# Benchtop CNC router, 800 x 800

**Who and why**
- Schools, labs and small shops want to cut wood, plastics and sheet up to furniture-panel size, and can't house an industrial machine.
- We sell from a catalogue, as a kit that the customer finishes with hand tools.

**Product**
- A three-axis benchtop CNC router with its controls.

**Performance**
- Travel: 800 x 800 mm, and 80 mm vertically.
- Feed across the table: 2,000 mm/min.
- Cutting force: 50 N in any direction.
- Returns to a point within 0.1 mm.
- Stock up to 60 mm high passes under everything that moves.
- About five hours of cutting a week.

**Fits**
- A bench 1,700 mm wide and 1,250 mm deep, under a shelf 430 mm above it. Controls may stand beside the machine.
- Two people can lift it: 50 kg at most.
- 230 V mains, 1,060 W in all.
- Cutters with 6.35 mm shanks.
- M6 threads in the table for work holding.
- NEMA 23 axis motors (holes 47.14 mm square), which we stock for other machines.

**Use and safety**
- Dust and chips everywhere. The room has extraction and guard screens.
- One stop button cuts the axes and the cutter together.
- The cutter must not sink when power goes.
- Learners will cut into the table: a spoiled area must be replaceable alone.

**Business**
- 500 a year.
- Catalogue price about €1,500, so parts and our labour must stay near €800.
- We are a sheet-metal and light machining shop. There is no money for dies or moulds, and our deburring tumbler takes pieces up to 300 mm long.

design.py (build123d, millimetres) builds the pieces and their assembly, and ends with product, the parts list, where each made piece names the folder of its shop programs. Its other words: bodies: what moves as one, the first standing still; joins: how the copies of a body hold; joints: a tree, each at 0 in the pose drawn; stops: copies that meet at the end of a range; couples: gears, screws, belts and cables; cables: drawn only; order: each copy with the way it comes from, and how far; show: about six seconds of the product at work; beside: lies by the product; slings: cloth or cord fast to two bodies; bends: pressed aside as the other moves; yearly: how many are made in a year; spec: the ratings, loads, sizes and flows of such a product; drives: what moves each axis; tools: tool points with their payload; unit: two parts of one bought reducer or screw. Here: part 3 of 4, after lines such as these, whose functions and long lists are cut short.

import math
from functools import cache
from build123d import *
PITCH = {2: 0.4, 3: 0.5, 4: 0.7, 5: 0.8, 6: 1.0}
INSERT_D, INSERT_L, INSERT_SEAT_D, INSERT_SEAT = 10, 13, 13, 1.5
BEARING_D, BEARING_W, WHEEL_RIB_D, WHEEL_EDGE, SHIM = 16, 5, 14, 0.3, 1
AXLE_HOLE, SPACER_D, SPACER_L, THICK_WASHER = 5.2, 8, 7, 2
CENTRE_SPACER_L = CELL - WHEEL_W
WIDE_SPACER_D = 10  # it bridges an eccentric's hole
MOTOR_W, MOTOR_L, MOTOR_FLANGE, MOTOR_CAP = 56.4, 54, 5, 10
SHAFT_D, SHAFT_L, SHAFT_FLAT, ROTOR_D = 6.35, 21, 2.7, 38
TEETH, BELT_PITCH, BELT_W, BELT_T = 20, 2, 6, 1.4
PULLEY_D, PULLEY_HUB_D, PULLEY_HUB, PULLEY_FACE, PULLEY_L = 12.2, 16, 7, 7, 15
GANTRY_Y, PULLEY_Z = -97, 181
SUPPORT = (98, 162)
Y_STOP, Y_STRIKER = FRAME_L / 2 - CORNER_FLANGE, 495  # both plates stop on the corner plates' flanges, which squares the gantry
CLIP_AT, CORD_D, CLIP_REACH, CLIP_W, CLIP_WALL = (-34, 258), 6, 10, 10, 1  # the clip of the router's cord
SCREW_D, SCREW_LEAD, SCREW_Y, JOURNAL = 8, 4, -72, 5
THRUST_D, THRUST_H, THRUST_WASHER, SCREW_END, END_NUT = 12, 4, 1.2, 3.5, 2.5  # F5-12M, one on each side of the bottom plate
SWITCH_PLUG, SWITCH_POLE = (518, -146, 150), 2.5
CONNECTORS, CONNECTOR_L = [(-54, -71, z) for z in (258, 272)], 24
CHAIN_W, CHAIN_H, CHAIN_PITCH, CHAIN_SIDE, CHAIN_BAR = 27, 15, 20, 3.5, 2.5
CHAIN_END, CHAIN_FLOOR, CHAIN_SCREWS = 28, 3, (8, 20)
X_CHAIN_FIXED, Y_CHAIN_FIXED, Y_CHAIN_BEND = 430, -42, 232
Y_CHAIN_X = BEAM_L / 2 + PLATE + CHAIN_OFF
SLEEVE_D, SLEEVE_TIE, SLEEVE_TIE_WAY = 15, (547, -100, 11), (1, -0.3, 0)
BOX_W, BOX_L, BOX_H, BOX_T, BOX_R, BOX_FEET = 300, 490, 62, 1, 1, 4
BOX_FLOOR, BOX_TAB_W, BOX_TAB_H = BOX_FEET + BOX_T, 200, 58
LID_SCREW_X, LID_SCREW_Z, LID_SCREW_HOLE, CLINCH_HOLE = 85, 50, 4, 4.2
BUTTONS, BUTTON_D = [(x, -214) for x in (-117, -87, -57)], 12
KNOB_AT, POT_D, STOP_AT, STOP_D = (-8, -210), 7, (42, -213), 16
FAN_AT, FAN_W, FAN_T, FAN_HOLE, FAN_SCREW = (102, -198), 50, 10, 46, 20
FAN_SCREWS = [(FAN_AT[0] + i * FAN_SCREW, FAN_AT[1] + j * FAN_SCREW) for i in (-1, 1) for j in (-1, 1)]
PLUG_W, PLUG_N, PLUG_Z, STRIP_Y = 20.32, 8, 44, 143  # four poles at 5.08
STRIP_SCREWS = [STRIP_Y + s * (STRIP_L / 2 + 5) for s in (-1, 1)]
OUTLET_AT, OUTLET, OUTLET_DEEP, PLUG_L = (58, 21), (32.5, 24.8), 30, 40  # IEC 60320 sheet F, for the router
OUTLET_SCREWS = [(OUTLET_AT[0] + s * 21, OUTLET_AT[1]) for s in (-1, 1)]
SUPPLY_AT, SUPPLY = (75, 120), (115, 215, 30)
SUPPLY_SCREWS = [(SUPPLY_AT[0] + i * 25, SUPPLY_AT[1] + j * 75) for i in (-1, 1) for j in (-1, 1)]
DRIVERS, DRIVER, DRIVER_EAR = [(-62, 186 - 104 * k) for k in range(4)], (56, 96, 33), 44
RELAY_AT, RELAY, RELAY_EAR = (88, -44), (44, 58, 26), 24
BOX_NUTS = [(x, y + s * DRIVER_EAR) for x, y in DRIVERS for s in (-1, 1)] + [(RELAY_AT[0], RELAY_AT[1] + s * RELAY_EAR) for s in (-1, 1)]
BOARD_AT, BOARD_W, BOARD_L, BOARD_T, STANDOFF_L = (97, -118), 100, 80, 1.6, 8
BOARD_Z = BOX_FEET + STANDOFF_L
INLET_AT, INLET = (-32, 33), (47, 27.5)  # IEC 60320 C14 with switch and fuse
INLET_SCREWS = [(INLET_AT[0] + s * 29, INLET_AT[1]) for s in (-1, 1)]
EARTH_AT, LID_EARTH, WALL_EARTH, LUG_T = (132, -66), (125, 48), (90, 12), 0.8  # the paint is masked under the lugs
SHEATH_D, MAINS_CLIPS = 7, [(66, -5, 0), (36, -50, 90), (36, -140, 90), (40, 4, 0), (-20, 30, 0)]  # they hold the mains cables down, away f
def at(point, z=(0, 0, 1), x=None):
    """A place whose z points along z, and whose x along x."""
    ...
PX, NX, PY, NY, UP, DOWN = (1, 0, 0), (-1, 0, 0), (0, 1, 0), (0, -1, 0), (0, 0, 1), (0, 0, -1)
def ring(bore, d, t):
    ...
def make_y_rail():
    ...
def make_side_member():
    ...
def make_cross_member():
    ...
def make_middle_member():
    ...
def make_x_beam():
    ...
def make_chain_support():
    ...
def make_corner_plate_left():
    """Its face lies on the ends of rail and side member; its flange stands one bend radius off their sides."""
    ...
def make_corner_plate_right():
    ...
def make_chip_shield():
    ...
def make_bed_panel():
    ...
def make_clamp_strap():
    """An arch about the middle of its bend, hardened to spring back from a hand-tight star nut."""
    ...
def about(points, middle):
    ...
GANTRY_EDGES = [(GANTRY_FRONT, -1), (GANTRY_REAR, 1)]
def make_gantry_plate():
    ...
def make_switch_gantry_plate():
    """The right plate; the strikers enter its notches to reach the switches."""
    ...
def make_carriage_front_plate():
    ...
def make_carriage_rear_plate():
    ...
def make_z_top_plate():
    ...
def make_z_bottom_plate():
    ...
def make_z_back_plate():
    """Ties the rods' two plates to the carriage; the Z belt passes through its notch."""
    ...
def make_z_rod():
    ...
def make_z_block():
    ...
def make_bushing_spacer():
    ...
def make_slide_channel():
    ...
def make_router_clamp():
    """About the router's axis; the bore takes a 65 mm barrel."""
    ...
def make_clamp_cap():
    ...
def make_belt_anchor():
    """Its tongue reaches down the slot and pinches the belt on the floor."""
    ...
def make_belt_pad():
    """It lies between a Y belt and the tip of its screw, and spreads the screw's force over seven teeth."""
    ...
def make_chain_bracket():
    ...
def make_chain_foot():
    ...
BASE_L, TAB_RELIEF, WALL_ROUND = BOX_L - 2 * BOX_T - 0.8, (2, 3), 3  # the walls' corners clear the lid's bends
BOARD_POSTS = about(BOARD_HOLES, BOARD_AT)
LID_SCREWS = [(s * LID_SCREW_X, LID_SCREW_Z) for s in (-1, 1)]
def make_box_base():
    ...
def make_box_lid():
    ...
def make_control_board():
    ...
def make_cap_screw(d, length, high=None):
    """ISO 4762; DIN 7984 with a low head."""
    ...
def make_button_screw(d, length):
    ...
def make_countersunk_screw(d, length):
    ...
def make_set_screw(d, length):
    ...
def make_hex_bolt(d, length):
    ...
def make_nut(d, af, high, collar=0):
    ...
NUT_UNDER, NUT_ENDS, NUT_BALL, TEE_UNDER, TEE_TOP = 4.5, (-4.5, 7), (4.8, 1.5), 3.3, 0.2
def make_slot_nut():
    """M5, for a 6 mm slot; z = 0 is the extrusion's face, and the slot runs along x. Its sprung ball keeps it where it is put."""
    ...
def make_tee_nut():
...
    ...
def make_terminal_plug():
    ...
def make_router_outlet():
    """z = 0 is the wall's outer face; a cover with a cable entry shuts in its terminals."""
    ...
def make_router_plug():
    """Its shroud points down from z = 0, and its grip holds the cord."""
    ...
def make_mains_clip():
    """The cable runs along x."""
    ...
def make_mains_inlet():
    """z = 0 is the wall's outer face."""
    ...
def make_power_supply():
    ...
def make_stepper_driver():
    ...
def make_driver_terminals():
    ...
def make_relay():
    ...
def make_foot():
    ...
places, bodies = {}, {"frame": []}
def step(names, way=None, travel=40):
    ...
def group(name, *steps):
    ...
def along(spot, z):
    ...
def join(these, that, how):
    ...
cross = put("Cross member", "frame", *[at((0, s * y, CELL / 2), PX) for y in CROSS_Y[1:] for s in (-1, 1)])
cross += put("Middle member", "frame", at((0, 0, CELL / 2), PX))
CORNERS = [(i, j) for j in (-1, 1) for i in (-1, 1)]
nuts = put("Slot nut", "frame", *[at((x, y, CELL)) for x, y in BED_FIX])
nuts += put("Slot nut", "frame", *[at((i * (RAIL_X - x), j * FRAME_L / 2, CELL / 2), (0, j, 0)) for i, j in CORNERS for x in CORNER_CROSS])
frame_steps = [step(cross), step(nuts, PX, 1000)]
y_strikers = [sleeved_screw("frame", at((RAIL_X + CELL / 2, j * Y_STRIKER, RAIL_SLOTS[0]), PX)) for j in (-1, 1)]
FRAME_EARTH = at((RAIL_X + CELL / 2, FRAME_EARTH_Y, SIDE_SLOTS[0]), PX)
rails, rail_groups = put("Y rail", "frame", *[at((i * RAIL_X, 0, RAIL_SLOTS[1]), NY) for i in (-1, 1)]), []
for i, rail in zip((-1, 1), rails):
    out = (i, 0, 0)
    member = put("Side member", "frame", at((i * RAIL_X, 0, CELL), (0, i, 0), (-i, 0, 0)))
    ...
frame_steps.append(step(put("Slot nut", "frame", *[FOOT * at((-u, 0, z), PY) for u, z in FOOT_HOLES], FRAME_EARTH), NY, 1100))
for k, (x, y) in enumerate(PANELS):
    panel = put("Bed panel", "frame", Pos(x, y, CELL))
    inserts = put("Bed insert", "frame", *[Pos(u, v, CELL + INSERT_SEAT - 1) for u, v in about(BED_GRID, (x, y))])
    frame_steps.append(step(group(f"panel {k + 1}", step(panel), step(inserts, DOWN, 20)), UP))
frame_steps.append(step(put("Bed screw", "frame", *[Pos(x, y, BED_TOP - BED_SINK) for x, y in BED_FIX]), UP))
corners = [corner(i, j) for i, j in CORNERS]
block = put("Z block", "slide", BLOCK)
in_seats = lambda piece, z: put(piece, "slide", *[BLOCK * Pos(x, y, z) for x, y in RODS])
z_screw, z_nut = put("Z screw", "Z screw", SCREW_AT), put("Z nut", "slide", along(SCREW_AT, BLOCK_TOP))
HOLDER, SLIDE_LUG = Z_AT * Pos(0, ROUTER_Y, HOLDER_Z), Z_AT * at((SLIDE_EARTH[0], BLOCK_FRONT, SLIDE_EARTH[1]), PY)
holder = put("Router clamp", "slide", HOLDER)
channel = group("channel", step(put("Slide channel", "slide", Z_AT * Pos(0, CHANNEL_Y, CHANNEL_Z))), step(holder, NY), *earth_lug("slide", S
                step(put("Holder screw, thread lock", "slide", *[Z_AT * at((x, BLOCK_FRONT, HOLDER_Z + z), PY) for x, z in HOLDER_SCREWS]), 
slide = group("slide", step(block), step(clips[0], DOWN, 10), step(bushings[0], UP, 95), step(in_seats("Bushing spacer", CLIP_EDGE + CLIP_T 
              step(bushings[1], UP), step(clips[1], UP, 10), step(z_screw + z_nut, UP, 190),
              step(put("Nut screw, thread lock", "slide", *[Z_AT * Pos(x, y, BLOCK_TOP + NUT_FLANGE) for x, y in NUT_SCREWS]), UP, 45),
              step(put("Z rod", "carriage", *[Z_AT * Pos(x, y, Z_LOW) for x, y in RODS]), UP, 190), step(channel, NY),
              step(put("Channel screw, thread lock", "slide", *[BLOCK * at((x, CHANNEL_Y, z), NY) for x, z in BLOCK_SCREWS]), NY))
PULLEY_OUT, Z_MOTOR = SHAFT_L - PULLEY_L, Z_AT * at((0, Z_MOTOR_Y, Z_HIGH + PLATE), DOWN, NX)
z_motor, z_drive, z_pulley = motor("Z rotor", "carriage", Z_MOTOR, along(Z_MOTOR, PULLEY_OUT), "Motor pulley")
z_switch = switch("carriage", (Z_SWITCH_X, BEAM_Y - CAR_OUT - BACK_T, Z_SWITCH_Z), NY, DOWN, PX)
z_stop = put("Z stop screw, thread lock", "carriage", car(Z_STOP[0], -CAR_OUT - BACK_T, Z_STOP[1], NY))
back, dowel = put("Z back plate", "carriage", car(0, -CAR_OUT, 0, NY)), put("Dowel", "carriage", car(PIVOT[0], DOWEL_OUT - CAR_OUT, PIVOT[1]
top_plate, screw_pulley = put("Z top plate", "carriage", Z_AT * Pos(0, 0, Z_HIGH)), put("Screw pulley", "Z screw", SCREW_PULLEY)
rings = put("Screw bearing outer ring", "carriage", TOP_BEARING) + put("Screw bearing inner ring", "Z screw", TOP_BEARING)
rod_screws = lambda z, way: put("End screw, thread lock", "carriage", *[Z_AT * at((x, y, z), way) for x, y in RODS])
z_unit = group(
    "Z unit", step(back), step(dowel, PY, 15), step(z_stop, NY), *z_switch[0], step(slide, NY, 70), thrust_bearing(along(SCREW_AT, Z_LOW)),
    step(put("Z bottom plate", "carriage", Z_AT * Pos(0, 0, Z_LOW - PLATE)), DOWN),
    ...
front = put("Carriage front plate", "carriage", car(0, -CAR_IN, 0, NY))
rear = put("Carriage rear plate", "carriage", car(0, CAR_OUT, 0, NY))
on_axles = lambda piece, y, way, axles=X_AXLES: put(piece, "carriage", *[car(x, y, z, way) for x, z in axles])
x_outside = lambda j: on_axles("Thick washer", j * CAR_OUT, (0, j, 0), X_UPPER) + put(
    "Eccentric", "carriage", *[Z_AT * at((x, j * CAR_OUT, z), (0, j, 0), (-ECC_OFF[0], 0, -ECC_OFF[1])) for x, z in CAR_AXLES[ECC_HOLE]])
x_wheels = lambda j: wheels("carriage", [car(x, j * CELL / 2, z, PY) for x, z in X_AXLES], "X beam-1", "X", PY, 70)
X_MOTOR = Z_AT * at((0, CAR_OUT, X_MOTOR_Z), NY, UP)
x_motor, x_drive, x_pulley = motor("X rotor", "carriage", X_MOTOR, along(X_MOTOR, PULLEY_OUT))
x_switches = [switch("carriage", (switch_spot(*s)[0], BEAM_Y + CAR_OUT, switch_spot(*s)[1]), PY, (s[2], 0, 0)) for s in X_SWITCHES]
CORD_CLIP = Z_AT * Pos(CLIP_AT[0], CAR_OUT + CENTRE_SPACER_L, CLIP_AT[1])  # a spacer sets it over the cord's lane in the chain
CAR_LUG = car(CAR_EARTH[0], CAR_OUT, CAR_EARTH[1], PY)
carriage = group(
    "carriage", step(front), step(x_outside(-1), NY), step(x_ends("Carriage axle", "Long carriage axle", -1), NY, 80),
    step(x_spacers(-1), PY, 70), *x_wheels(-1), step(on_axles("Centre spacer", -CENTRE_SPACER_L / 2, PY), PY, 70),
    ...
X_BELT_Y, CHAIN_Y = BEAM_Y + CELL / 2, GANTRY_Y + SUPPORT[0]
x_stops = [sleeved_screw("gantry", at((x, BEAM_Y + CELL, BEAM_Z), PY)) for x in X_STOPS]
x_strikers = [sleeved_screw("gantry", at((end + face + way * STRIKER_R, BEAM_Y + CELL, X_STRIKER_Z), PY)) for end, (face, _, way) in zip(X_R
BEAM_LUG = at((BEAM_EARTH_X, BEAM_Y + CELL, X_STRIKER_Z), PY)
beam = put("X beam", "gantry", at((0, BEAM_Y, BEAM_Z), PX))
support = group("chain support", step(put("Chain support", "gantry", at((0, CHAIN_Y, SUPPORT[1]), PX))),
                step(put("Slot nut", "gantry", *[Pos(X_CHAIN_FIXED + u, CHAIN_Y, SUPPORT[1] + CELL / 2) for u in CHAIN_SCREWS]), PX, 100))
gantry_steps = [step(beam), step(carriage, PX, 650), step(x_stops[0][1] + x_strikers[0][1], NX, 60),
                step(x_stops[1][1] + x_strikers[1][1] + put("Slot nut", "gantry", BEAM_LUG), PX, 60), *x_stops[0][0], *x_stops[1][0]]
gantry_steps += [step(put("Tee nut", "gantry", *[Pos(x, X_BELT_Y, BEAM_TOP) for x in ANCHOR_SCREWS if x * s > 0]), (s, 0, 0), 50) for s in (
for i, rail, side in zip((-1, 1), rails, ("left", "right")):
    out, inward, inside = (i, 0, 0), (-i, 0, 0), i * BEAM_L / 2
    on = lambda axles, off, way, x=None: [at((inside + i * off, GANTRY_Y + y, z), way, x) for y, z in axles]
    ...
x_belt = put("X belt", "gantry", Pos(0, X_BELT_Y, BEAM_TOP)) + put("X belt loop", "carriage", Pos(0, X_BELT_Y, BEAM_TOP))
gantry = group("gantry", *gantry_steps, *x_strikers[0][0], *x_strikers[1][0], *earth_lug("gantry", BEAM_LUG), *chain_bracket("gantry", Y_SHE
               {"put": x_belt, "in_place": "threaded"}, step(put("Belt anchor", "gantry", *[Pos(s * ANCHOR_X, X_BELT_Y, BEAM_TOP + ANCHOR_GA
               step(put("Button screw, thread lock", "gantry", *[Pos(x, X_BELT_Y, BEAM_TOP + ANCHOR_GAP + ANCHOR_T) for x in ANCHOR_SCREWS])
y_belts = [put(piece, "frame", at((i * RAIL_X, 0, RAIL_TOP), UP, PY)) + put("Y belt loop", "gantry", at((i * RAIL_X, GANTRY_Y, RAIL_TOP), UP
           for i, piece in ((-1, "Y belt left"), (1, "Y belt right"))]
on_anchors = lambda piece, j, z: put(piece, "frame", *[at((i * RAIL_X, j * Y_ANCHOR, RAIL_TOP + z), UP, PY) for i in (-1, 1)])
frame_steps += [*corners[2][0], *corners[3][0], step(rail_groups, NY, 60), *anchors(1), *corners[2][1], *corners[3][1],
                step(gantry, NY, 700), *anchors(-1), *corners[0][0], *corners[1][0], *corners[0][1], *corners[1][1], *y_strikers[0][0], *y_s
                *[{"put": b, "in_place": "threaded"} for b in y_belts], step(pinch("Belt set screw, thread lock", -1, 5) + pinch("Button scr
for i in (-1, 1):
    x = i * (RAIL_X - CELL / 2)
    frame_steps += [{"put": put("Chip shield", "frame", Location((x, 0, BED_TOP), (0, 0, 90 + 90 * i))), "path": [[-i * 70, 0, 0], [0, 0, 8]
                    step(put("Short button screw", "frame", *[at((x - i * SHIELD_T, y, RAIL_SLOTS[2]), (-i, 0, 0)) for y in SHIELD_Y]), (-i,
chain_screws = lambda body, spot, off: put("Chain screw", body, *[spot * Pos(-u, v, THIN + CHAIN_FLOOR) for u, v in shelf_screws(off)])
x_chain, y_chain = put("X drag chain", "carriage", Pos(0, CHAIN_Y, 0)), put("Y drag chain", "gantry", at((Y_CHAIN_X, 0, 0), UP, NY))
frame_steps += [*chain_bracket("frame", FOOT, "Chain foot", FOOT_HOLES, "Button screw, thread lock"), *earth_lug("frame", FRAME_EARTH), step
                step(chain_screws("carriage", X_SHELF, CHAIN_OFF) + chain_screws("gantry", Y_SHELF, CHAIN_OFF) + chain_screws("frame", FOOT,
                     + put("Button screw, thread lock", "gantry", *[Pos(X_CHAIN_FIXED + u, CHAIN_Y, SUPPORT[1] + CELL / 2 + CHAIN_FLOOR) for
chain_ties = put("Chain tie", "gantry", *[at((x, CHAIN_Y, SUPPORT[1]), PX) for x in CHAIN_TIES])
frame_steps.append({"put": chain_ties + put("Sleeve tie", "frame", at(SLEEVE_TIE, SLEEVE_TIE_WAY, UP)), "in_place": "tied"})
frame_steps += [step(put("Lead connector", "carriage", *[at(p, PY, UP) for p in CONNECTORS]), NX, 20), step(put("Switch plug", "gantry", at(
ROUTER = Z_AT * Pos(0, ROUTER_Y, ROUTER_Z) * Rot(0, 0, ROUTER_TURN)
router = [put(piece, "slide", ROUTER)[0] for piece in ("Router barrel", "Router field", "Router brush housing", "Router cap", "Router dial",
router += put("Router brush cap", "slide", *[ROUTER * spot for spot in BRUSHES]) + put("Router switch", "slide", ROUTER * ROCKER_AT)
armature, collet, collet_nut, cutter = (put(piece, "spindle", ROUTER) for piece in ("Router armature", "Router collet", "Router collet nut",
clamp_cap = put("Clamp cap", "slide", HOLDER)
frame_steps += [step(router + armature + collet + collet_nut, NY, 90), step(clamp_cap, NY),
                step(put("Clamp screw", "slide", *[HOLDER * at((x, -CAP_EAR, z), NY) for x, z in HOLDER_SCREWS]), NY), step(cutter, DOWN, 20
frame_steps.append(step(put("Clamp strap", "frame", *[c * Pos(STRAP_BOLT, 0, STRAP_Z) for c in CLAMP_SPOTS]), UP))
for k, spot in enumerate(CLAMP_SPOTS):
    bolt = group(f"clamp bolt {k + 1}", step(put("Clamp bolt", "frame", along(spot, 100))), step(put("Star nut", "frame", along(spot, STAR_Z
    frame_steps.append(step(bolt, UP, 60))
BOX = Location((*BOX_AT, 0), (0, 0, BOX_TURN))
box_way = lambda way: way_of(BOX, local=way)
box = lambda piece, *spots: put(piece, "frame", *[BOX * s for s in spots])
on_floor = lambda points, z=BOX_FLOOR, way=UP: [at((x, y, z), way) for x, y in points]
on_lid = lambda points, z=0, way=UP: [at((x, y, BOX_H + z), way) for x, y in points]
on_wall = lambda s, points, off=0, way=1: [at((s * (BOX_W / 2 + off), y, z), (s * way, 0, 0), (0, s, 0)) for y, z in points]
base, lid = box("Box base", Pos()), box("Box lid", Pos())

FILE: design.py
floor_nuts, posts, stud = box("Clinch nut", *on_floor(BOX_NUTS, BOX_FEET, DOWN)), box("Standoff", *on_floor(BOARD_POSTS, BOX_FEET)), box("Earth stud", *on_floor([EARTH_AT], BOX_FEET))
tab_nuts = {j: box("Clinch nut", *[at((x, j * (BASE_L / 2 - BOX_T), z), (0, -j, 0)) for x, z in LID_SCREWS]) for j in (-1, 1)}
feet = box("Foot", *on_floor([(i * (BOX_W / 2 - 20), j * (BOX_L / 2 - 20)) for i, j in CORNERS], BOX_FEET))
join(floor_nuts + posts + stud + tab_nuts[-1] + tab_nuts[1], base[0], "press")
join(feet, base[0], "glue")
strip = box("Terminal strip", *on_wall(-1, [(STRIP_Y, PLUG_Z)], -BOX_T))
plugs = box("Terminal plug", *on_wall(-1, [(STRIP_Y + y, PLUG_Z) for y in PLUGS], 1))
join(plugs, strip[0], "press")  # held by their contacts and a latch, and pulled by hand
knob = box("Knob", *on_lid([KNOB_AT])) + box("Knob rim", *on_lid([KNOB_AT]))
pot = box("Potentiometer", *on_lid([KNOB_AT]))
join(knob[:1], pot[0], "press")
LID_STUD = at((LID_EARTH[0], BOX_L / 2, LID_EARTH[1]), NY)
WALL_STUD = on_wall(-1, [WALL_EARTH], -BOX_T)[0]
lid_stud, wall_stud = box("Earth stud", LID_STUD), box("Earth stud", WALL_STUD)
stop_switch, boot = box("Stop switch", *on_lid([STOP_AT])), box("Stop switch boot", *on_lid([STOP_AT]))
outlet, router_plug = box("Router outlet", *on_wall(-1, [OUTLET_AT])), box("Router plug", *on_wall(-1, [OUTLET_AT], 2.5))
mains_clips = box("Mains cable clip", *[Location((x, y, BOX_FLOOR), (0, 0, turn)) for x, y, turn in MAINS_CLIPS])
join(lid_stud, lid[0], "press")
join(wall_stud, base[0], "press")
join(boot, stop_switch[0], "press")
join(router_plug, outlet[0], "press")  # held by its contacts, and pulled by hand
join(mains_clips, base[0], "glue")
lid_group = group(
    "lid", step(lid), step(lid_stud, box_way(PY), 20), step(box("Earth lug", along(LID_STUD, BOX_T)), box_way(NY), 20), step(box("Earth nut", along(LID_STUD, BOX_T + LUG_T)), box_way(NY), 20),
    step(box("Push button", *on_lid(BUTTONS)), UP), step(stop_switch + box("Stop head", *on_lid([STOP_AT])), UP),
    step(box("Button nut", *on_lid(BUTTONS, -BOX_T, DOWN)) + box("Stop nut", *on_lid([STOP_AT], -BOX_T, DOWN)), DOWN), step(pot + boot, DOWN),
    step(box("Potentiometer nut", *on_lid([KNOB_AT])), UP), step(knob, UP), step(box("Fan grille", *on_lid([FAN_AT])), UP), step(box("Fan screw", *on_lid(FAN_SCREWS, 3)), UP),
    step(box("Fan", *on_lid([FAN_AT], -BOX_T)), DOWN), step(box("Small nut", *on_lid(FAN_SCREWS, -BOX_T - FAN_T, DOWN)), DOWN))
# The inlet's earth lies under a nut of its own; those to lid and supply follow under a second
LUG_Z = [BOX_FLOOR, *[BOX_FLOOR + 3.2 + LUG_T * k for k in (1, 2)]]
on_stud = lambda piece, z: step(box(piece, *on_floor([EARTH_AT], z)), UP, 70)
box_group = group(
    "control box", step(base), step(floor_nuts + posts + stud + feet, DOWN), *[step(tab_nuts[j], box_way((0, -j, 0)), 10) for j in (-1, 1)],
    on_stud("Earth lug", LUG_Z[0]), on_stud("Earth nut", LUG_Z[0] + LUG_T), *[on_stud("Earth lug", z) for z in LUG_Z[1:]], on_stud("Earth nut", LUG_Z[-1] + LUG_T),
    step(strip, box_way(PX), 20), step(box("Box screw", *on_wall(-1, [(y, PLUG_Z) for y in STRIP_SCREWS])), box_way(NX)), step(plugs, box_way(NX)),
    step(wall_stud, box_way(PX), 20), step(box("Earth lug", along(WALL_STUD, BOX_T)), box_way(NX), 20), step(box("Earth nut", along(WALL_STUD, BOX_T + LUG_T)), box_way(NX), 20),
    step(outlet, box_way(NX)), step(box("Inlet screw", *on_wall(-1, OUTLET_SCREWS, 2.5)), box_way(NX)),
    step(box("Small nut", *on_wall(-1, OUTLET_SCREWS, -BOX_T, -1)), box_way(PX), 30), step(mains_clips, UP, 70),
    step(box("Mains inlet", *on_wall(1, [INLET_AT])), box_way(PX)), step(box("Inlet screw", *on_wall(1, INLET_SCREWS, 2.5)), box_way(PX)),
    step(box("Small nut", *on_wall(1, INLET_SCREWS, -BOX_T, -1)), box_way(NX), 30),
    step(box("Power supply", *on_floor([SUPPLY_AT])) + box("Relay", *on_floor([RELAY_AT])) + box("Control board", *on_floor([BOARD_AT], BOARD_Z)), UP, 70),
    *[step(box("Stepper driver", spot) + box("Driver terminals", spot), UP, 70) for spot in on_floor(DRIVERS)],
    step(box("Supply screw", *on_floor(SUPPLY_SCREWS, BOX_FEET, DOWN)), DOWN),
    step(box("Box screw", *on_floor(BOX_NUTS, BOX_FLOOR + 2), *on_floor(BOARD_POSTS, BOARD_Z + BOARD_T)), UP, 70), step(lid_group, UP, 70),
    *[step(box("Box screw", *[at((x, j * BOX_L / 2, z), (0, j, 0)) for x, z in LID_SCREWS]), box_way((0, j, 0))) for j in (-1, 1)])
frame_steps += [step(box_group, UP, 80), step(router_plug, box_way(NX), 20)]


# ---------------------------------------------------------------- cables

def cable(d, finish, *runs):
    """Each run is a body and points on it; at each point the cable follows its longer stretch."""
    points = [(body, Vector(p)) for body, *some in runs for p in some]
    pulls = [(b[1] - a[1]) * (b[1] - a[1]).length for a, b in zip(points, points[1:])]
    ways = [(a + b).normalized() for a, b in zip([pulls[0], *pulls], [*pulls, pulls[-1]])]
    return {"d": d, "finish": finish, "through": [[body, [round(v, 1) for v in p], [round(v, 3) for v in w]] for (body, p), w in zip(points, ways)]}


def in_box(*points):
    return [(BOX * Pos(p)).position for p in points]


def in_chain(route, spot, fixed, moving, across, lift):
    """The two runs of a cable that lies across and lift off a chain's middle."""
    count = round(route.length / (1.5 * CHAIN_PITCH))
    stations = [(route @ (k / count), route % (k / count)) for k in range(count + 1)]
    points = [(spot * Pos(p.X + lift * t.Y, across, p.Y - lift * t.X)).position for k, (p, t) in enumerate(stations) if abs(t.Y) > 0.01 or k % 2 == 0 or k == count]
    return (fixed, *points[:-3]), (moving, *points[-3:])


def to_gantry(across, lift):
    """From the Y chain's foot to its upper end."""
    return ("frame", (Y_CHAIN_X + across / 2, Y_CHAIN_FIXED - CHAIN_END, 13 + lift / 2)), *in_chain(y_chain_route(), places["Y drag chain"][0], "frame", "gantry", across, lift)


def over_plate(across, lift):
    return "gantry", (Y_CHAIN_X + across, -14, 186), (519 + across, -27 - lift, 203), (503, -17 + across / 2, 217 + lift), (482, -4 + across, 204 + lift)


def to_carriage(across, lift):
    return (*to_gantry(across, lift), over_plate(across, lift), ("gantry", *[(X_CHAIN_FIXED + u, CHAIN_Y + across, 182 + lift) for u in (CHAIN_END, CHAIN_SCREWS[0])]), *in_chain(x_chain_route(), places["X drag chain"][0], "gantry", "carriage", across, lift))


SLEEVE = [(Y_CHAIN_X, -74, 13), (534, -95, 11), SLEEVE_TIE, (584, -112, 11), (599, -130, 11)]
MAINS_SLEEVE = [(519, -76, 11), (528, -130, 7), (537, -174, 8), (552, -198, 15)]


def from_plug(k):
    y = STRIP_Y + PLUGS[k]
    return "frame", *in_box((-BOX_W / 2 - 5, y, PLUG_Z - 6), (-BOX_W / 2 - 4, (3 * y + 105) / 4, 20), (-BOX_W / 2 - 5, 112, 8 + k)), *SLEEVE[:0:-1]


def motor_lead(motor_spot):
    return [(motor_spot * Pos(0, MOTOR_W / 2 + off, 5 - MOTOR_L)).position for off in (14, 2)]


def tags(a_switch, x=0):
    return [(a_switch[2] * Pos(x, -off, 0)).position for off in (12, 4)]


def connector(k):
    x, y, z = CONNECTORS[k]
    return [(x, y + s * (CONNECTOR_L / 2 + off), z) for s, off in ((1, 20), (1, 0), (-1, 0), (-1, 5))]


def inside(d, finish, *points):
    return cable(d, finish, ("frame", *in_box(*points)))


def on_lug(spot, x, y):
    """Two points by which a wire comes to a ring terminal from the side."""
    return [(spot * Pos(k * x, k * y, z)).position for k, z in ((14, 3), (6, 1.3))]


def clipped(k):
    """Two points by which a sheathed cable passes through its clip."""
    x, y, turn = MAINS_CLIPS[k]
    return [(Location((x, y, BOX_FLOOR + 1 + SHEATH_D / 2), (0, 0, turn)) * Pos(off, 0, 0)).position for off in (8, -8)]


BLACK, RED, BROWN, BLUE, EARTH, GREY = "black rubber", "red plastic", "brown plastic", "blue plastic", "green plastic", "grey plastic"
THROUGH_PLUG = [(Pos(SWITCH_PLUG) * Pos(0, y, 0)).position for y in (7, 0, -7)]
THROUGH_CLIP = [(CORD_CLIP * Pos(*CLIP_AXIS, s * CLIP_W / 2)).position for s in (-1, 1)]
Y_MOTORS = sorted(places["Motor stator"], key=lambda spot: spot.position.X)[::3]
GUARD_END = [(ROUTER * Pos(Vector(GUARD[-1][0]) + Vector(GUARD[-1][1]).normalized() * off)).position for off in (6, 0)]
PLUG_END = [(-BOX_W / 2 - 2.5 - PLUG_L - off, *OUTLET_AT) for off in (-20, 0, 6)]
SUPPLY_Y, DRIVER_X, ON_BOARD = SUPPLY_AT[1] - SUPPLY[1] / 2 + 7, DRIVERS[0][0] - DRIVER[0] / 2 - 11, BOARD_Z + BOARD_T
STOP_TAG, STOP_SHEATH, OUTLET_SHEATH = (STOP_AT[0] + 4, STOP_AT[1] + 2.4, BOX_H - 34), (108, -5, 12), (84, 4, 11)
pole = lambda k: (SUPPLY_AT[0] + 9.5 * (4 - k), SUPPLY_Y, BOX_FLOOR + 14)  # L, N, earth, three minus, three plus
ahead = lambda k, z=32: (pole(k)[0], SUPPLY_Y - 14, z)
on_relay = lambda i, j, z=0: (RELAY_AT[0] + 12 * i, RELAY_AT[1] + 24 * j, BOX_FLOOR + RELAY[2] + z)  # mains behind, control in front

BOARD_PLUGS = {"J1": (-34, 33), "J3": (-43, 21), "J4": (-43, 7), "J5": (-43, -7), "J6": (-43, -21), "J7": (14, 33), "J8": (-2, -33), "J9": (12, -33), "J10": (24, -33), "J11": (31, 33)}


def from_board(plug, pin=0):
    x, y = about([BOARD_PLUGS[plug]], BOARD_AT)[0]
    return (x + pin, y, ON_BOARD), (x + pin, y, 34)


# Mains, 230 V 4.6 A: inlet with a 6.3 A fuse, stop button in the live core, then the supply, and the relay with the router's outlet; neutral to supply and outlet.
# Bare cores stay in the corner between inlet, relay and supply; to the stop button and the outlet the mains runs in sheathed cables, clipped to the floor.
# Earth: from the inlet to the floor's stud, the lid, the supply with its minus, and the outlet; from the wall's stud to frame, beam, carriage and slide.
# 24 V 14.6 A from the supply: four drivers (3 A a phase each), and the board with its fan (0.1 A). 5 V 0.5 A from the board's converter: controller, opto inputs, relay input.
# Drivers 1 to 4 take step, direction and enable from J3 to J6, and feed the X, Z, left Y and right Y motors through plugs 1 to 4. The Y motors face each other, so J6's direction is inverted.
# The X, Y and Z switches, normally closed and in series on each axis, come through plugs 5 to 7 to J7; plug 8 is for a touch plate. Buttons J8, knob J9, fan J10, relay J11.
# J8 and J11 are JST PH and the others JST XH, so no driver's lead fits the buttons' header, and no 24 V lead the relay's.
# Homing runs at 500 mm/min, and stops within 0.12 of the switch's opening.
# The controller starts the router, and the knob sets its speed through the relay. For a change of cutter the router's own switch or its plug parts it from the mains, and the controller keeps its place.
# A lead of several cores is drawn as one cable, to one of its terminals
cables = [
    cable(4.2, BLACK, from_plug(0), *to_carriage(-1, 2.3), ("carriage", (-44, 6, 243), (-50, 22, 256), *motor_lead(X_MOTOR))),
    cable(4.2, "#7a2430 plastic", from_plug(1), *to_carriage(3.5, -2.3), ("carriage", (-44, 3, 246), (-40, -4, 290), (-26, -10, 345), *motor_lead(Z_MOTOR))),
    cable(4.2, BLACK, from_plug(2), *to_gantry(-1, -2.3), ("gantry", (522, -14, 186), (516, -22, 204), (502, -8, 211), (488, 16, 190), (465, 20, 166), (430, 20, SUPPORT[1]), (320, 20, SUPPORT[1]), (260, 7, SUPPORT[1]),
                                                            (0, 7, SUPPORT[1]), (-455, 7, SUPPORT[1]), (-498, 16, 165), (-532, 6, 172), (-553, -20, 180), *motor_lead(Y_MOTORS[0]))),
    cable(4.2, "#7a2430 plastic", from_plug(3), *to_gantry(3.5, 2.3), ("gantry", (528, -16, 183), (540, -36, 184), *motor_lead(Y_MOTORS[1]))),
    cable(2.5, RED, from_plug(4), *to_carriage(8, 3), ("carriage", (-49, 8, 241), (-53, -2, 252), *connector(0), (-62, -92, 254), (-66, -70, 248), (-66, -24, 226), (-48, -3, 221), (-33, -6, 212), *tags(x_switches[0], -8)[1:])),
    cable(2.5, RED, from_plug(5), *to_gantry(8, 0), ("gantry", (531, -18, 181), (526, -36, 165), (517, -76, 130), (517, -124, 145), *THROUGH_PLUG, (519, -160, 143), (518, -142, 129), (512, -128, 122), *tags(y_switches[0], 8))),
    cable(2.5, "orange plastic", from_plug(6), *to_carriage(8, -3), ("carriage", (-51, 8, 247), (-54, -2, 261), *connector(1), (-48, -94, 290), (-40, -90, 310), (-32, -85, 316), tags(z_switch, -8)[1])),
    cable(1.5, "yellow plastic", ("carriage", *connector(1)[2:], (-50, -97, 288), (-38, -90, 315), (-17, -87, 317), tags(z_switch, 8)[1])),
    *[cable(1.5, RED, (body, *tags(pair[0], x)[::-1], *tags(pair[1], x))) for body, pair, x in (("carriage", x_switches, 8), ("gantry", y_switches, -8))],
    cable(1.5, BLACK, ("carriage", *connector(0)[2:], (-64, -93, 252), (-68, -70, 246), (-68, -23, 222), (-46, -2, 215), (-18, -7, 208), *tags(x_switches[1], -8))),
    cable(1.5, BLACK, ("gantry", THROUGH_PLUG[-1], (521, -161, 141), (519, -140, 124), (514, -80, 118), *tags(y_switches[1], 8))),
    cable(CORD_D, BLACK, ("frame", *in_box(*PLUG_END), *MAINS_SLEEVE[::-1]), *to_carriage(-6.6, -1.6),
          ("carriage", (-49, -5.6, 242), *THROUGH_CLIP, (-47, -8, 274), (-58, -18, 285), (-85, -45, 292), (-116, -95, 296)), ("slide", *GUARD_END)),
    cable(SLEEVE_D, BLACK, ("frame", *SLEEVE)),
    cable(13, BLACK, ("frame", *MAINS_SLEEVE[1:], *in_box(PLUG_END[-1]))),
    cable(2.5, EARTH, ("frame", *on_lug(BOX * along(WALL_STUD, BOX_T), -0.9, 0.3)[::-1], *in_box((-BOX_W / 2 - 10, 114, 7)), *SLEEVE[:0:-1], (520, -87, 27), *on_lug(FRAME_EARTH, 0.8, 0.6))),
    cable(2.5, EARTH, ("frame", *on_lug(FRAME_EARTH, 1, 0)[::-1], (514, -84, 21)), *to_gantry(-7, 3.3), over_plate(-7, 3.3)[:-1], ("gantry", *on_lug(BEAM_LUG, 0, -1))),
    cable(2.5, EARTH, ("gantry", *on_lug(BEAM_LUG, 0, 1)[::-1], (478, -12, 184)), *to_carriage(-7, 3.3)[-3:], ("carriage", (-36, -5, 236), *on_lug(CAR_LUG, 0, -1))),
    cable(2.5, EARTH, ("carriage", *on_lug(CAR_LUG, 0, 1)[::-1], (-40, -2, 206), (-70, -20, 218), (-76, -70, 238)), ("slide", (-58, -92, 300), (-42, -112, 306), *on_lug(SLIDE_LUG, 0, -1))),
    inside(SHEATH_D, BLACK, STOP_SHEATH, *clipped(0), (42, -16, 9.5), *clipped(1), *clipped(2), (40, -172, 16), *[(STOP_AT[0], STOP_AT[1] + off, BOX_H + BOOT_ENTRY) for off in (18, 8)], STOP_TAG),
    inside(SHEATH_D, BLACK, OUTLET_SHEATH, *clipped(3), (10, 12, 9.5), *clipped(4), (-88, 29, 9.5), (-103, 46, 13), *[(OUTLET_DEEP - BOX_W / 2 + off, *OUTLET_AT) for off in (4, -8)]),
    inside(2.5, BROWN, (126, -42, 38), (117, -36, 34), (118, -14, 18), STOP_SHEATH),
    inside(2.5, BROWN, STOP_SHEATH, (120, -2, 20), ahead(0), pole(0)),
    inside(2.5, BROWN, pole(0), ahead(0, 38), on_relay(1, 1, 9), on_relay(1, 1)),
    inside(2.5, BROWN, on_relay(-1, 1), (82, -12, 38), (92, -2, 22), OUTLET_SHEATH),
    inside(2.5, BLUE, (126, -32, 28), (116, -22, 28), ahead(1), pole(1)),
    inside(2.5, BLUE, pole(1), ahead(1, 26), (96, 2, 15), OUTLET_SHEATH),
    inside(2.5, EARTH, (126, -22, 33), (120, -28, 20), (128, -50, 10), (EARTH_AT[0], EARTH_AT[1] + 4.5, BOX_FLOOR + 1)),
    inside(2.5, EARTH, (EARTH_AT[0] + 4.5, EARTH_AT[1], LUG_Z[1] + 0.4), (142, -68, 24), (138, -60, 52), (140, 40, 52), (141, 215, 48), (LID_EARTH[0] + 4.5, BOX_L / 2 - BOX_T - 1, LID_EARTH[1])),
    inside(2.5, EARTH, (EARTH_AT[0] - 4.5, EARTH_AT[1], LUG_Z[2] + 0.4), (116, -56, 12), (114, -20, 22), ahead(2), pole(2)),
    inside(2.5, EARTH, pole(2), ahead(2, 24), (90, 4, 15), OUTLET_SHEATH),
    inside(2.5, EARTH, pole(2), (89, SUPPLY_Y - 3, 32), pole(3)),
    inside(4, RED, pole(6), ahead(6), (54, -50, 40), *from_board("J1")[::-1]),
    *[inside(4, RED, pole(7 + k % 2), ahead(7 + k % 2, 36), (0, (y + 10) / 2, 46), (-75, y + 28, 48), (DRIVER_X - 12, y + 28, 36), (DRIVER_X, y + 28, 25)) for k, (_, y) in enumerate(DRIVERS)],
    *[inside(3.5, GREY, *from_board(f"J{k + 3}"), (30, -100 - 10 * k, 52), (-20, y - 30, 53), (-80, y - 20, 50), (DRIVER_X - 12, y - 20, 36), (DRIVER_X, y - 20, 25)) for k, (_, y) in enumerate(DRIVERS)],
    *[inside(4.2, BLACK, (DRIVER_X, y + 10, 25), (DRIVER_X - 12, y + 14, 32), (-120, (y + STRIP_Y + PLUGS[k]) / 2, 44), (-124, STRIP_Y + PLUGS[k] - 6, PLUG_Z), (-137, STRIP_Y + PLUGS[k], PLUG_Z)) for k, (_, y) in enumerate(DRIVERS)],
    *[inside(2.5, GREY, *from_board("J7"), (60, -84, 54), (-90, 40, 55), (-124, STRIP_Y + PLUGS[k] - 4, 48), (-137, STRIP_Y + PLUGS[k], PLUG_Z)) for k in range(4, 8)],
    *[inside(2.5, GREY, *from_board("J8"), (40, -176, 44), (x + 14, y + 14, 30), (x, y, BOX_H - 21)) for x, y in BUTTONS],
    inside(2.5, GREY, *from_board("J9"), (50, -176, 48), (KNOB_AT[0] + 10, KNOB_AT[1] + 12, 42), (*KNOB_AT, BOX_H - 10)),
    *[inside(1.5, core, *from_board("J10", pin=x - 9.5), (FAN_AT[0] + x + 2, FAN_AT[1] + 36, 50), (FAN_AT[0] + x, FAN_AT[1] + FAN_W / 2, BOX_H - 6)) for core, x in ((RED, 8), (BLACK, 11))],
    inside(2.5, GREY, *from_board("J11"), (112, -80, 44), on_relay(1, -1, 9), on_relay(1, -1)),
]


def copies(piece, shape):
    return [spot * shape for spot in places[piece]]


if __name__ == "__main__":
    assembly = Compound(children=[
        *copies("Y rail", make_y_rail()),  # Y rail
        *copies("Side member", make_side_member()),  # Side member
        *copies("Cross member", make_cross_member()),  # Cross member
        *copies("Middle member", make_middle_member()),  # Middle member
        *copies("X beam", make_x_beam()),  # X beam
        *copies("Chain support", make_chain_support()),  # Chain support
        *copies("Corner plate left", make_corner_plate_left()),  # Corner plate left
        *copies("Corner plate right", make_corner_plate_right()),  # Corner plate right
        *copies("Slide channel", make_slide_channel()),  # Slide channel
        *copies("Gantry plate", make_gantry_plate()),  # Gantry plate
        *copies("Switch gantry plate", make_switch_gantry_plate()),  # Switch gantry plate
        *copies("Carriage front plate", make_carriage_front_plate()),  # Carriage front plate
        *copies("Carriage rear plate", make_carriage_rear_plate()),  # Carriage rear plate
        *copies("Z top plate", make_z_top_plate()),  # Z top plate
        *copies("Z bottom plate", make_z_bottom_plate()),  # Z bottom plate
        *copies("Clamp strap", make_clamp_strap()),  # Clamp strap
        *copies("Chain bracket", make_chain_bracket()),  # Chain bracket
        *copies("Chain foot", make_chain_foot()),  # Chain foot
        *copies("Box base", make_box_base()),  # Box base
        *copies("Box lid", make_box_lid()),  # Box lid
        *copies("Chip shield", make_chip_shield()),  # Chip shield
        *copies("Bed panel", make_bed_panel()),  # Bed panel
        *copies("Z back plate", make_z_back_plate()),  # Z back plate
        *copies("Z block", make_z_block()),  # Z block
        *copies("Router clamp", make_router_clamp()),  # Router clamp
        *copies("Clamp cap", make_clamp_cap()),  # Clamp cap
        *copies("Belt anchor", make_belt_anchor()),  # Belt anchor
        *copies("Belt pad", make_belt_pad()),  # Belt pad
        *copies("Spacer", ring(AXLE_HOLE, SPACER_D, SPACER_L)),  # Spacer
        *copies("Centre spacer", ring(AXLE_HOLE, SPACER_D, CENTRE_SPACER_L)),  # Centre spacer
        *copies("Wide spacer", ring(AXLE_HOLE, WIDE_SPACER_D, SPACER_L)),  # Wide spacer
        *copies("Bushing spacer", make_bushing_spacer()),  # Bushing spacer
        *copies("Z rod", make_z_rod()),  # Z rod
        *copies("Wheel", make_wheel()),  # Wheel
        *copies("Eccentric", make_eccentric()),  # Eccentric
        *copies("Control board", make_control_board()),  # Control board
        *copies("Motor stator", make_motor_stator()),  # Motor stator
        *copies("Motor front cap", make_motor_front_cap()),  # Motor front cap
        *copies("Motor rear cap", make_motor_rear_cap()),  # Motor rear cap
        *copies("Motor winding", make_motor_winding()),  # Motor winding
        *copies("Motor rotor", make_motor_rotor()),  # Motor rotor
        *copies("Motor bearing", ring(SHAFT_D + 0.06, *MOTOR_BEARING)),  # Motor bearing
        *copies("Pinion pulley", make_pulley(SHAFT_D)),  # Pinion pulley
        *copies("Motor pulley", make_pulley(SHAFT_D, flange=False)),  # Motor pulley
        *copies("Screw pulley", make_pulley(JOURNAL)),  # Screw pulley
        *copies("Y belt left", make_y_belt((-24, 46), (20, 50))),  # Y belt left
        *copies("Y belt right", make_y_belt((12, 50), (3, 18))),  # Y belt right
        *copies("Y belt loop", make_y_belt_loop()),  # Y belt loop
        *copies("X belt", make_x_belt()),  # X belt
        *copies("X belt loop", make_x_belt_loop()),  # X belt loop
        *copies("Z belt", make_z_belt()),  # Z belt
        *copies("Z screw", make_z_screw()),  # Z screw
        *copies("Z nut", make_z_nut()),  # Z nut
        *copies("Linear bushing", make_linear_bushing()),  # Linear bushing
        *copies("Circlip", make_circlip()),  # Circlip
        *copies("Wheel bearing outer ring", make_outer_ring(8.52, BEARING_D, BEARING_W)),  # Wheel bearing outer ring
        *copies("Wheel bearing inner ring", ring(5, 8.5, BEARING_W)),  # Wheel bearing inner ring
        *copies("Screw bearing outer ring", make_outer_ring(8.4, 13, 4, 1)),  # Screw bearing outer ring
        *copies("Screw bearing inner ring", ring(JOURNAL, 7.6, 4)),  # Screw bearing inner ring
        *copies("Thrust bearing housing washer", ring(JOURNAL + 0.2, THRUST_D, THRUST_WASHER)),  # Thrust bearing housing washer
        *copies("Thrust bearing shaft washer", make_thrust_shaft_washer()),  # Thrust bearing shaft washer
        *copies("Router barrel", make_router_barrel()),  # Router barrel
        *copies("Router field", make_router_field()),  # Router field
        *copies("Router brush housing", make_router_brush_housing()),  # Router brush housing
        *copies("Router cap", make_router_cap()),  # Router cap
        *copies("Router dial", make_router_dial()),  # Router dial
        *copies("Router switch", make_router_switch()),  # Router switch
        *copies("Router lock button", make_router_lock()),  # Router lock button
        *copies("Router cord guard", make_router_cord_guard()),  # Router cord guard
        *copies("Router brush cap", make_router_brush_cap()),  # Router brush cap
        *copies("Router armature", make_router_armature()),  # Router armature
        *copies("Router collet nut", make_router_collet_nut()),  # Router collet nut
        *copies("Router collet", make_router_collet()),  # Router collet
        *copies("Cutter", make_cutter()),  # Cutter
        *copies("X drag chain", make_x_drag_chain()),  # X drag chain
        *copies("Y drag chain", make_y_drag_chain()),  # Y drag chain
        *copies("Chain tie", make_chain_tie()),  # Chain tie
        *copies("Sleeve tie", make_sleeve_tie()),  # Sleeve tie
        *copies("Cord clip", make_cord_clip()),  # Cord clip
        *copies("Limit switch", make_limit_switch()),  # Limit switch
        *copies("Switch lever", make_switch_lever()),  # Switch lever
        *copies("Switch plug", make_switch_plug()),  # Switch plug
        *copies("Lead connector", make_lead_connector()),  # Lead connector
        *copies("Slot nut", make_slot_nut()),  # Slot nut
        *copies("Tee nut", make_tee_nut()),  # Tee nut
        *copies("Dowel", make_dowel()),  # Dowel
        *copies("Bed insert", make_bed_insert()),  # Bed insert
        *copies("Star nut", make_star_nut()),  # Star nut
        *copies("Wheel axle", make_cap_screw(5, 30, 3.5)),  # Wheel axle
        *copies("Long wheel axle", make_cap_screw(5, 35, 3.5)),  # Long wheel axle
        *copies("Shim", ring(5.1, SPACER_D, SHIM)),  # Shim
        *copies("Thick washer", ring(5.3, 10, THICK_WASHER)),  # Thick washer
        *copies("Heavy washer", ring(5.3, 15, THICK_WASHER)),  # Heavy washer
        *copies("Large washer", ring(5.3, 18, 1.2)),  # Large washer
        *copies("Tie screw", make_cap_screw(5, 25)),  # Tie screw
        *copies("Bed screw", make_cap_screw(5, 16)),  # Bed screw
        *copies("Carriage axle", make_cap_screw(5, 65)),  # Carriage axle
        *copies("Long carriage axle", make_cap_screw(5, 75)),  # Long carriage axle
        *copies("Stop screw, thread lock", make_button_screw(5, 14)),  # Stop screw, thread lock
        *copies("Back plate screw, thread lock", make_cap_screw(5, 12)),  # Back plate screw, thread lock
        *copies("Bracket screw, thread lock", make_button_screw(4, 8)),  # Bracket screw, thread lock
        *copies("Clip screw, thread lock", make_button_screw(4, 16)),  # Clip screw, thread lock
        *copies("Z stop screw, thread lock", make_cap_screw(5, 8)),  # Z stop screw, thread lock
        *copies("Motor screw, thread lock", make_cap_screw(4, 10)),  # Motor screw, thread lock
        *copies("Bottom plate screw, thread lock", make_cap_screw(4, 12)),  # Bottom plate screw, thread lock
        *copies("Nut screw, thread lock", make_cap_screw(3, 10)),  # Nut screw, thread lock
        *copies("Switch screw", make_cap_screw(2, 10)),  # Switch screw
        *copies("Holder screw, thread lock", make_cap_screw(6, 14)),  # Holder screw, thread lock
        *copies("Clamp screw", make_cap_screw(6, 30)),  # Clamp screw
        *copies("End screw, thread lock", make_button_screw(5, 16)),  # End screw, thread lock
        *copies("Button screw, thread lock", make_button_screw(5, 8)),  # Button screw, thread lock
        *copies("Short button screw", make_button_screw(5, 6)),  # Short button screw
        *copies("Flange screw, thread lock", make_button_screw(5, 10)),  # Flange screw, thread lock
        *copies("Channel screw, thread lock", make_button_screw(5, 12)),  # Channel screw, thread lock
        *copies("Supply screw", make_button_screw(4, 6)),  # Supply screw
        *copies("Box screw", make_button_screw(3, 6)),  # Box screw
        *copies("Chain screw", make_button_screw(3, 6)),  # Chain screw
        *copies("Inlet screw", make_button_screw(3, 8)),  # Inlet screw
        *copies("Fan screw", make_button_screw(3, 20)),  # Fan screw
        *copies("Top plate screw, thread lock", make_countersunk_screw(4, 12)),  # Top plate screw, thread lock
        *copies("Pulley set screw, thread lock", make_set_screw(4, 5)),  # Pulley set screw, thread lock
        *copies("Belt set screw, thread lock", make_set_screw(5, 5)),  # Belt set screw, thread lock
        *copies("Clamp bolt", make_hex_bolt(6, 80)),  # Clamp bolt
        *copies("Lock nut", make_nut(5, 8, 4.7, 1.5)),  # Lock nut
        *copies("End play nut, thread lock", make_nut(JOURNAL, 8, END_NUT)),  # End play nut, thread lock
        *copies("Small nut", make_nut(3, 5.5, 2.4)),  # Small nut
        *copies("Earth nut", make_nut(4, 7, 3.2)),  # Earth nut
        *copies("Clinch nut", make_clinch_nut()),  # Clinch nut
        *copies("Standoff", ring(3, CLINCH_HOLE, STANDOFF_L)),  # Standoff
        *copies("Earth stud", make_earth_stud()),  # Earth stud
        *copies("Foot", make_foot()),  # Foot
        *copies("Router outlet", make_router_outlet()),  # Router outlet
        *copies("Router plug", make_router_plug()),  # Router plug
        *copies("Mains cable clip", make_mains_clip()),  # Mains cable clip
        *copies("Earth lug", ring(4.3, 9, LUG_T)),  # Earth lug
        *copies("Toothed earth lug", ring(5.3, 12, 1)),  # Toothed earth lug
        *copies("Push button", make_push_button()),  # Push button
        *copies("Button nut", make_nut(BUTTON_D, 14, 2.5)),  # Button nut
        *copies("Stop switch", make_stop_switch()),  # Stop switch
        *copies("Stop head", make_stop_head()),  # Stop head
        *copies("Stop switch boot", make_stop_boot()),  # Stop switch boot
        *copies("Stop nut", make_nut(STOP_D, 19, 3)),  # Stop nut
        *copies("Potentiometer", make_potentiometer()),  # Potentiometer
        *copies("Potentiometer nut", make_nut(POT_D, 10, 2)),  # Potentiometer nut
        *copies("Knob", make_knob()),  # Knob
        *copies("Knob rim", make_knob_rim()),  # Knob rim
        *copies("Fan", make_fan()),  # Fan
        *copies("Fan grille", make_fan_grille()),  # Fan grille
        *copies("Terminal strip", make_terminal_strip()),  # Terminal strip
        *copies("Terminal plug", make_terminal_plug()),  # Terminal plug
        *copies("Mains inlet", make_mains_inlet()),  # Mains inlet
        *copies("Power supply", make_power_supply()),  # Power supply
        *copies("Stepper driver", make_stepper_driver()),  # Stepper driver
        *copies("Driver terminals", make_driver_terminals()),  # Driver terminals
        *copies("Relay", make_relay()),  # Relay
    ])


def made(folder, material, finish):
    return {"folder": folder, "material": material, "finish": finish}


def bought(name, material, finish, grams, **more):
    return {"bought": name, "material": material, "finish": finish, "grams": grams, **more}


def thread(male, d, start, end, pitch=None, x=0, y=0):
    return {"male": male, "d": d, "pitch": pitch or PITCH[d], "from": [x, y, start], "to": [x, y, end]}


EXTRUDED, MILLED, FLAT, BENT = "aluminium 6063-T6", "aluminium 6061-T6", "mild steel S235", "steel DC01"
SILVER, BLUE_PAINT, BLACK_PAINT, BLACK_PLASTIC, BLACKENED, GREEN = "aluminium", "#0a68c8 paint", "black paint", "black plastic", "blackened steel", "#35b04a plastic"
STEPPER, DRIVER_UNIT = "NEMA 23 stepper motor, two-phase 3 A, 1.2 N m", "stepper driver TB6600, 9 to 42 V 4 A"
OPEN_BELT, V_WHEEL = "GT2 timing belt, open, 6 wide, cut to length", "V wheel 24 x 11 of acetal, with two ball bearings 625-2RS and their shim"
LEAD_SCREW, FLANGED, THRUST = "lead screw Tr8 x 4, ends turned, with brass nut", "flanged ball bearing F695-2RS", "thrust ball bearing F5-12M, 5 x 12 x 4"
ZINC, WHITE = "zinc steel", "white plastic"
TRIM_ROUTER = "trim router motor 230 V 710 W 30000 rpm with on-off switch, double insulated"
MICROSWITCH, STOP_BUTTON, KNOB = "lever microswitch, home and limit, 5 A", "emergency stop button 16 mm, latching, 250 V 10 A", "control knob 30 with aluminium rim"
PULLEY_THREAD = {"male": False, "d": 4, "pitch": PITCH[4], "from": [PULLEY_HUB_D / 2, 0, PULLEY_HUB / 2], "to": [3.2, 0, PULLEY_HUB / 2]}
Y_RANGE = [way * Y_STOP - edge - GANTRY_Y for edge, way in GANTRY_EDGES]
PULLEY_RATIO = 360 / (TEETH * BELT_PITCH)  # degrees a millimetre
RUNNING, HOLDING, SCREW_YIELD = 0.7, 1.2, 0.35  # a motor's N m; the screw's efficiency
belt_pull = lambda torque: round(torque * 1000 * math.radians(PULLEY_RATIO))
screw_push = lambda torque: round(torque * 1000 * 2 * math.pi * SCREW_YIELD / SCREW_LEAD)

product = {
    "name": "Benchtop gantry CNC router",
    "yearly": 500,
    "pieces": {
        "Y rail": made("y_rail", EXTRUDED, SILVER),
        "Side member": made("side_member", EXTRUDED, SILVER),
        "Cross member": made("cross_member", EXTRUDED, SILVER),
        "Middle member": made("middle_member", EXTRUDED, SILVER),
        "X beam": made("x_beam", EXTRUDED, SILVER),
        "Chain support": made("chain_support", EXTRUDED, SILVER),
        "Corner plate left": made("corner_plate_left", BENT, BLUE_PAINT),
        "Corner plate right": made("corner_plate_right", BENT, BLUE_PAINT),
        "Slide channel": made("slide_channel", BENT, BLUE_PAINT),
        "Gantry plate": made("gantry_plate", FLAT, BLUE_PAINT),
        "Switch gantry plate": made("switch_gantry_plate", FLAT, BLUE_PAINT),
        "Carriage front plate": made("carriage_front_plate", FLAT, BLUE_PAINT),
        "Carriage rear plate": made("carriage_rear_plate", FLAT, BLUE_PAINT),
        "Z top plate": made("z_top_plate", FLAT, BLUE_PAINT),
        "Z bottom plate": made("z_bottom_plate", FLAT, BLUE_PAINT),
        "Clamp strap": made("clamp_strap", "steel C45", BLACK_PAINT),
        "Chain bracket": made("chain_bracket", BENT, BLACK_PAINT),
        "Chain foot": made("chain_foot", BENT, BLACK_PAINT),

        "Box base": made("box_base", BENT, "#22272a paint"),
        "Box lid": made("box_lid", BENT, "#22272a paint"),
        "Chip shield": made("chip_shield", "aluminium 5052-H32", "#ecebe6 paint"),
        "Bed panel": made("bed_panel", "MDF", "#e2bc7e MDF"),
        "Z back plate": made("z_back_plate", MILLED, SILVER),
        "Z block": made("z_block", MILLED, SILVER),
        "Router clamp": made("router_clamp", MILLED, SILVER),
        "Clamp cap": made("clamp_cap", MILLED, SILVER),
        "Belt anchor": made("belt_anchor", MILLED, SILVER),
        "Belt pad": made("belt_pad", "stainless spring steel 301", "steel"),
        "Bushing spacer": made("bushing_spacer", MILLED, SILVER),
        "Z rod": made("z_rod", "hardened shaft steel", "chrome"),
        "Control board": made("control_board", "FR4", "green plastic"),
        "Motor stator": bought(STEPPER, "steel", BLACK_PAINT, 290),
        "Motor front cap": bought(STEPPER, "aluminium", SILVER, 55),
        "Motor rear cap": bought(STEPPER, "aluminium", SILVER, 50),
        "Motor winding": bought(STEPPER, "copper", "copper", 65),
        "Motor rotor": bought(STEPPER, "steel", "steel", 230),
        "Motor bearing": bought(STEPPER, "steel", "steel", 8),
        "Pinion pulley": bought("GT2 pulley, 20 teeth, bore 6.35", "aluminium", SILVER, 5, threads=[PULLEY_THREAD]),
        "Motor pulley": bought("GT2 pulley without flange, 20 teeth, bore 6.35", "aluminium", SILVER, 5, threads=[PULLEY_THREAD]),
        "Screw pulley": bought("GT2 pulley, 20 teeth, bore 5", "aluminium", SILVER, 5, threads=[PULLEY_THREAD]),
        "Y belt left": bought(OPEN_BELT, "rubber", BLACK, 12),
        "Y belt right": bought(OPEN_BELT, "rubber", BLACK, 11),
        "Y belt loop": bought(OPEN_BELT, "rubber", BLACK, 1.5),
        "X belt": bought(OPEN_BELT, "rubber", BLACK, 12),
        "X belt loop": bought(OPEN_BELT, "rubber", BLACK, 2),
        "Z belt": bought("GT2 timing belt, closed, 154 x 6", "rubber", BLACK, 2),
        "Z screw": bought(LEAD_SCREW, "stainless steel 304", "steel", 62, threads=[thread(True, JOURNAL, SCREW_FOOT, SCREW_FOOT + SCREW_END + 1)]),
        "Z nut": bought(LEAD_SCREW, "brass", "brass", 9),
        "Linear bushing": bought("linear ball bushing LM12UU", "steel", "steel", 42),
        "Circlip": bought("internal circlip DIN 472 21 x 1", "spring steel", BLACKENED, 1, flexible=True),
        # each bearing is bought whole, and drawn as two rings so that it turns
        "Wheel": bought(V_WHEEL, "acetal (POM)", BLACK_PLASTIC, 3),
        "Wheel bearing outer ring": bought(V_WHEEL, "steel", "steel", 3.5),
        "Wheel bearing inner ring": bought(V_WHEEL, "steel", "steel", 1.4),
        "Shim": bought(V_WHEEL, "steel", "steel", 0.2),
        "Thrust bearing housing washer": bought(THRUST, "steel", "steel", 0.8),
        "Thrust bearing shaft washer": bought(THRUST, "steel", "steel", 1.2),
        "Screw bearing outer ring": bought(FLANGED, "steel", "steel", 2),
        "Screw bearing inner ring": bought(FLANGED, "steel", "steel", 0.8),
        "Router barrel": bought(TRIM_ROUTER, "aluminium", SILVER, 260),
        "Router field": bought(TRIM_ROUTER, "steel", "steel", 480),
        "Router brush housing": bought(TRIM_ROUTER, "PA6", "#0f6e66 plastic", 90),
        "Router cap": bought(TRIM_ROUTER, "PA6", "#262626 plastic", 110),
        "Router dial": bought(TRIM_ROUTER, "PA6", RED, 3),
        "Router switch": bought(TRIM_ROUTER, "PA6", BLACK_PLASTIC, 3),
        "Router lock button": bought(TRIM_ROUTER, "PA6", RED, 3),
        "Router cord guard": bought(TRIM_ROUTER, "rubber", BLACK, 12),
        "Router brush cap": bought(TRIM_ROUTER, "bakelite", BLACK_PLASTIC, 4),
        "Router armature": bought(TRIM_ROUTER, "steel", "steel", 420),
        "Router collet nut": bought(TRIM_ROUTER, "steel", BLACKENED, 25),
        "Router collet": bought(TRIM_ROUTER, "spring steel", BLACKENED, 2.4, flexible=True),
        "Cutter": bought("engraving cutter, 6.35 shank", "steel", "steel", 5.4),
        "X drag chain": bought("drag chain 10 x 20, R28, 49 snap-open links with end pieces", "PA6", BLACK_PLASTIC, 230),
        "Y drag chain": bought("drag chain 10 x 20, R28, 39 snap-open links with end pieces", "PA6", BLACK_PLASTIC, 190),
        "Chain tie": bought("cable tie 3.6 x 200", "PA6", WHITE, 0.6, flexible=True),
        "Sleeve tie": bought("cable tie 3.6 x 100", "PA6", WHITE, 0.3, flexible=True),
        "Cord clip": bought("P-clip for a 6 mm cord", "PA6", WHITE, 0.5),
        "Limit switch": bought(MICROSWITCH, "PA6", BLACK_PLASTIC, 2),
        "Switch lever": bought(MICROSWITCH, "stainless spring steel 301", "steel", 0.2, flexible=True),
        "Switch plug": bought("screw terminal connector, 2 poles", "PA6", GREEN, 2),
        "Lead connector": bought("keyed wire-to-wire connector JST SM, 2 poles", "PA6", WHITE, 1.4),
        "Slot nut": bought("slot nut M5 with sprung ball, 20 series", "steel", ZINC, 2.2, threads=[thread(False, 5, -0.8, -NUT_UNDER)]),
        "Tee nut": bought("stamped tee nut M5, 10 x 10 x 1.5, 20 series", "steel", ZINC, 1, threads=[thread(False, 5, -TEE_TOP, -TEE_UNDER)]),
        "Dowel": {"bought": "ISO2338 5x12"},
        "Bed insert": bought("screw-in wood insert M6 x 13, flanged", "steel", ZINC, 5, threads=[thread(False, 6, 0, INSERT_L), thread(True, INSERT_D, 1, INSERT_L, -2.5)]),
        "Star nut": bought("star knob nut M6, through thread", "PA6", BLACK_PLASTIC, 9, threads=[thread(False, 6, 0, 16)]),
        "Wheel axle": bought("low head cap screw DIN 7984 M5x30", "steel", ZINC, 5.5, threads=[thread(True, 5, 0, -30)]),
        "Long wheel axle": bought("low head cap screw DIN 7984 M5x35", "steel", ZINC, 6.2, threads=[thread(True, 5, 0, -35)]),
        "Eccentric": bought("eccentric spacer for V wheels, hexagon 10 x 6, throw 0.79, for a 7.2 hole", "steel", ZINC, 3.5),
        "Spacer": bought("aluminium spacer 5.2 x 8 x 7", "aluminium", SILVER, 0.55),
        "Centre spacer": bought("aluminium spacer 5.2 x 8 x 9", "aluminium", SILVER, 0.7),
        "Wide spacer": bought("aluminium spacer 5.2 x 10 x 7", "aluminium", SILVER, 1.1),
        "Thick washer": bought("spacer washer 5.3 x 10 x 2", "steel", ZINC, 0.9),
        "Heavy washer": bought("heavy washer DIN 7349 5.3 x 15 x 2", "steel", ZINC, 2.4),
        "Large washer": bought("wide washer 5.3 x 18 x 1.2", "steel", ZINC, 2.2),
        "Tie screw": {"bought": "ISO4762 M5x25"},
        "Bed screw": {"bought": "ISO4762 M5x16", "finish": BLACKENED},
        "Carriage axle": {"bought": "ISO4762 M5x65", "finish": ZINC},
        "Long carriage axle": {"bought": "ISO4762 M5x75", "finish": ZINC},
        "Stop screw, thread lock": {"bought": "ISO7380 M5x14", "finish": ZINC},
        "Back plate screw, thread lock": {"bought": "ISO4762 M5x12"},
        "Clip screw, thread lock": {"bought": "ISO7380 M4x16"},
        "Bracket screw, thread lock": {"bought": "ISO7380 M4x8"},
        "Z stop screw, thread lock": {"bought": "ISO4762 M5x8"},
        "Motor screw, thread lock": {"bought": "ISO4762 M4x10", "finish": ZINC},
        "Bottom plate screw, thread lock": {"bought": "ISO4762 M4x12"},
        "Nut screw, thread lock": {"bought": "ISO4762 M3x10"},
        "Switch screw": {"bought": "ISO4762 M2x10"},
        "Holder screw, thread lock": {"bought": "ISO4762 M6x14", "finish": BLACKENED},
        "Clamp screw": {"bought": "ISO4762 M6x30", "finish": BLACKENED},
        "End screw, thread lock": {"bought": "ISO7380 M5x16", "finish": BLACKENED},
        "Button screw, thread lock": {"bought": "ISO7380 M5x8", "finish": ZINC},
        "Short button screw": {"bought": "ISO7380 M5x6", "finish": ZINC},
        "Flange screw, thread lock": {"bought": "ISO7380 M5x10", "finish": ZINC},
        "Channel screw, thread lock": {"bought": "ISO7380 M5x12", "finish": ZINC},
        "Supply screw": {"bought": "ISO7380 M4x6", "finish": BLACKENED},
        "Box screw": {"bought": "ISO7380 M3x6", "finish": BLACKENED},
        "Chain screw": {"bought": "ISO7380 M3x6"},
        "Inlet screw": {"bought": "ISO7380 M3x8", "finish": BLACKENED},
        "Fan screw": {"bought": "ISO7380 M3x20", "finish": BLACKENED},
        "Top plate screw, thread lock": {"bought": "ISO10642 M4x12"},
        "Pulley set screw, thread lock": {"bought": "ISO4026 M4x5", "finish": BLACKENED},
        "Belt set screw, thread lock": {"bought": "ISO4026 M5x5", "finish": BLACKENED},
        "Clamp bolt": {"bought": "ISO4017 M6x80"},
        "Lock nut": {"bought": "ISO7040 M5"},
        "End play nut, thread lock": {"bought": "ISO4035 M5"},
        "Small nut": {"bought": "ISO4032 M3"},
        "Earth nut": {"bought": "ISO4032 M4"},
        "Clinch nut": {"bought": "CLINCH M3"},
        "Standoff": {"bought": "STANDOFF M3x8"},
        "Earth stud": {"bought": "STUD M4x12"},
        "Foot": {"bought": "FOOT 12x4"},
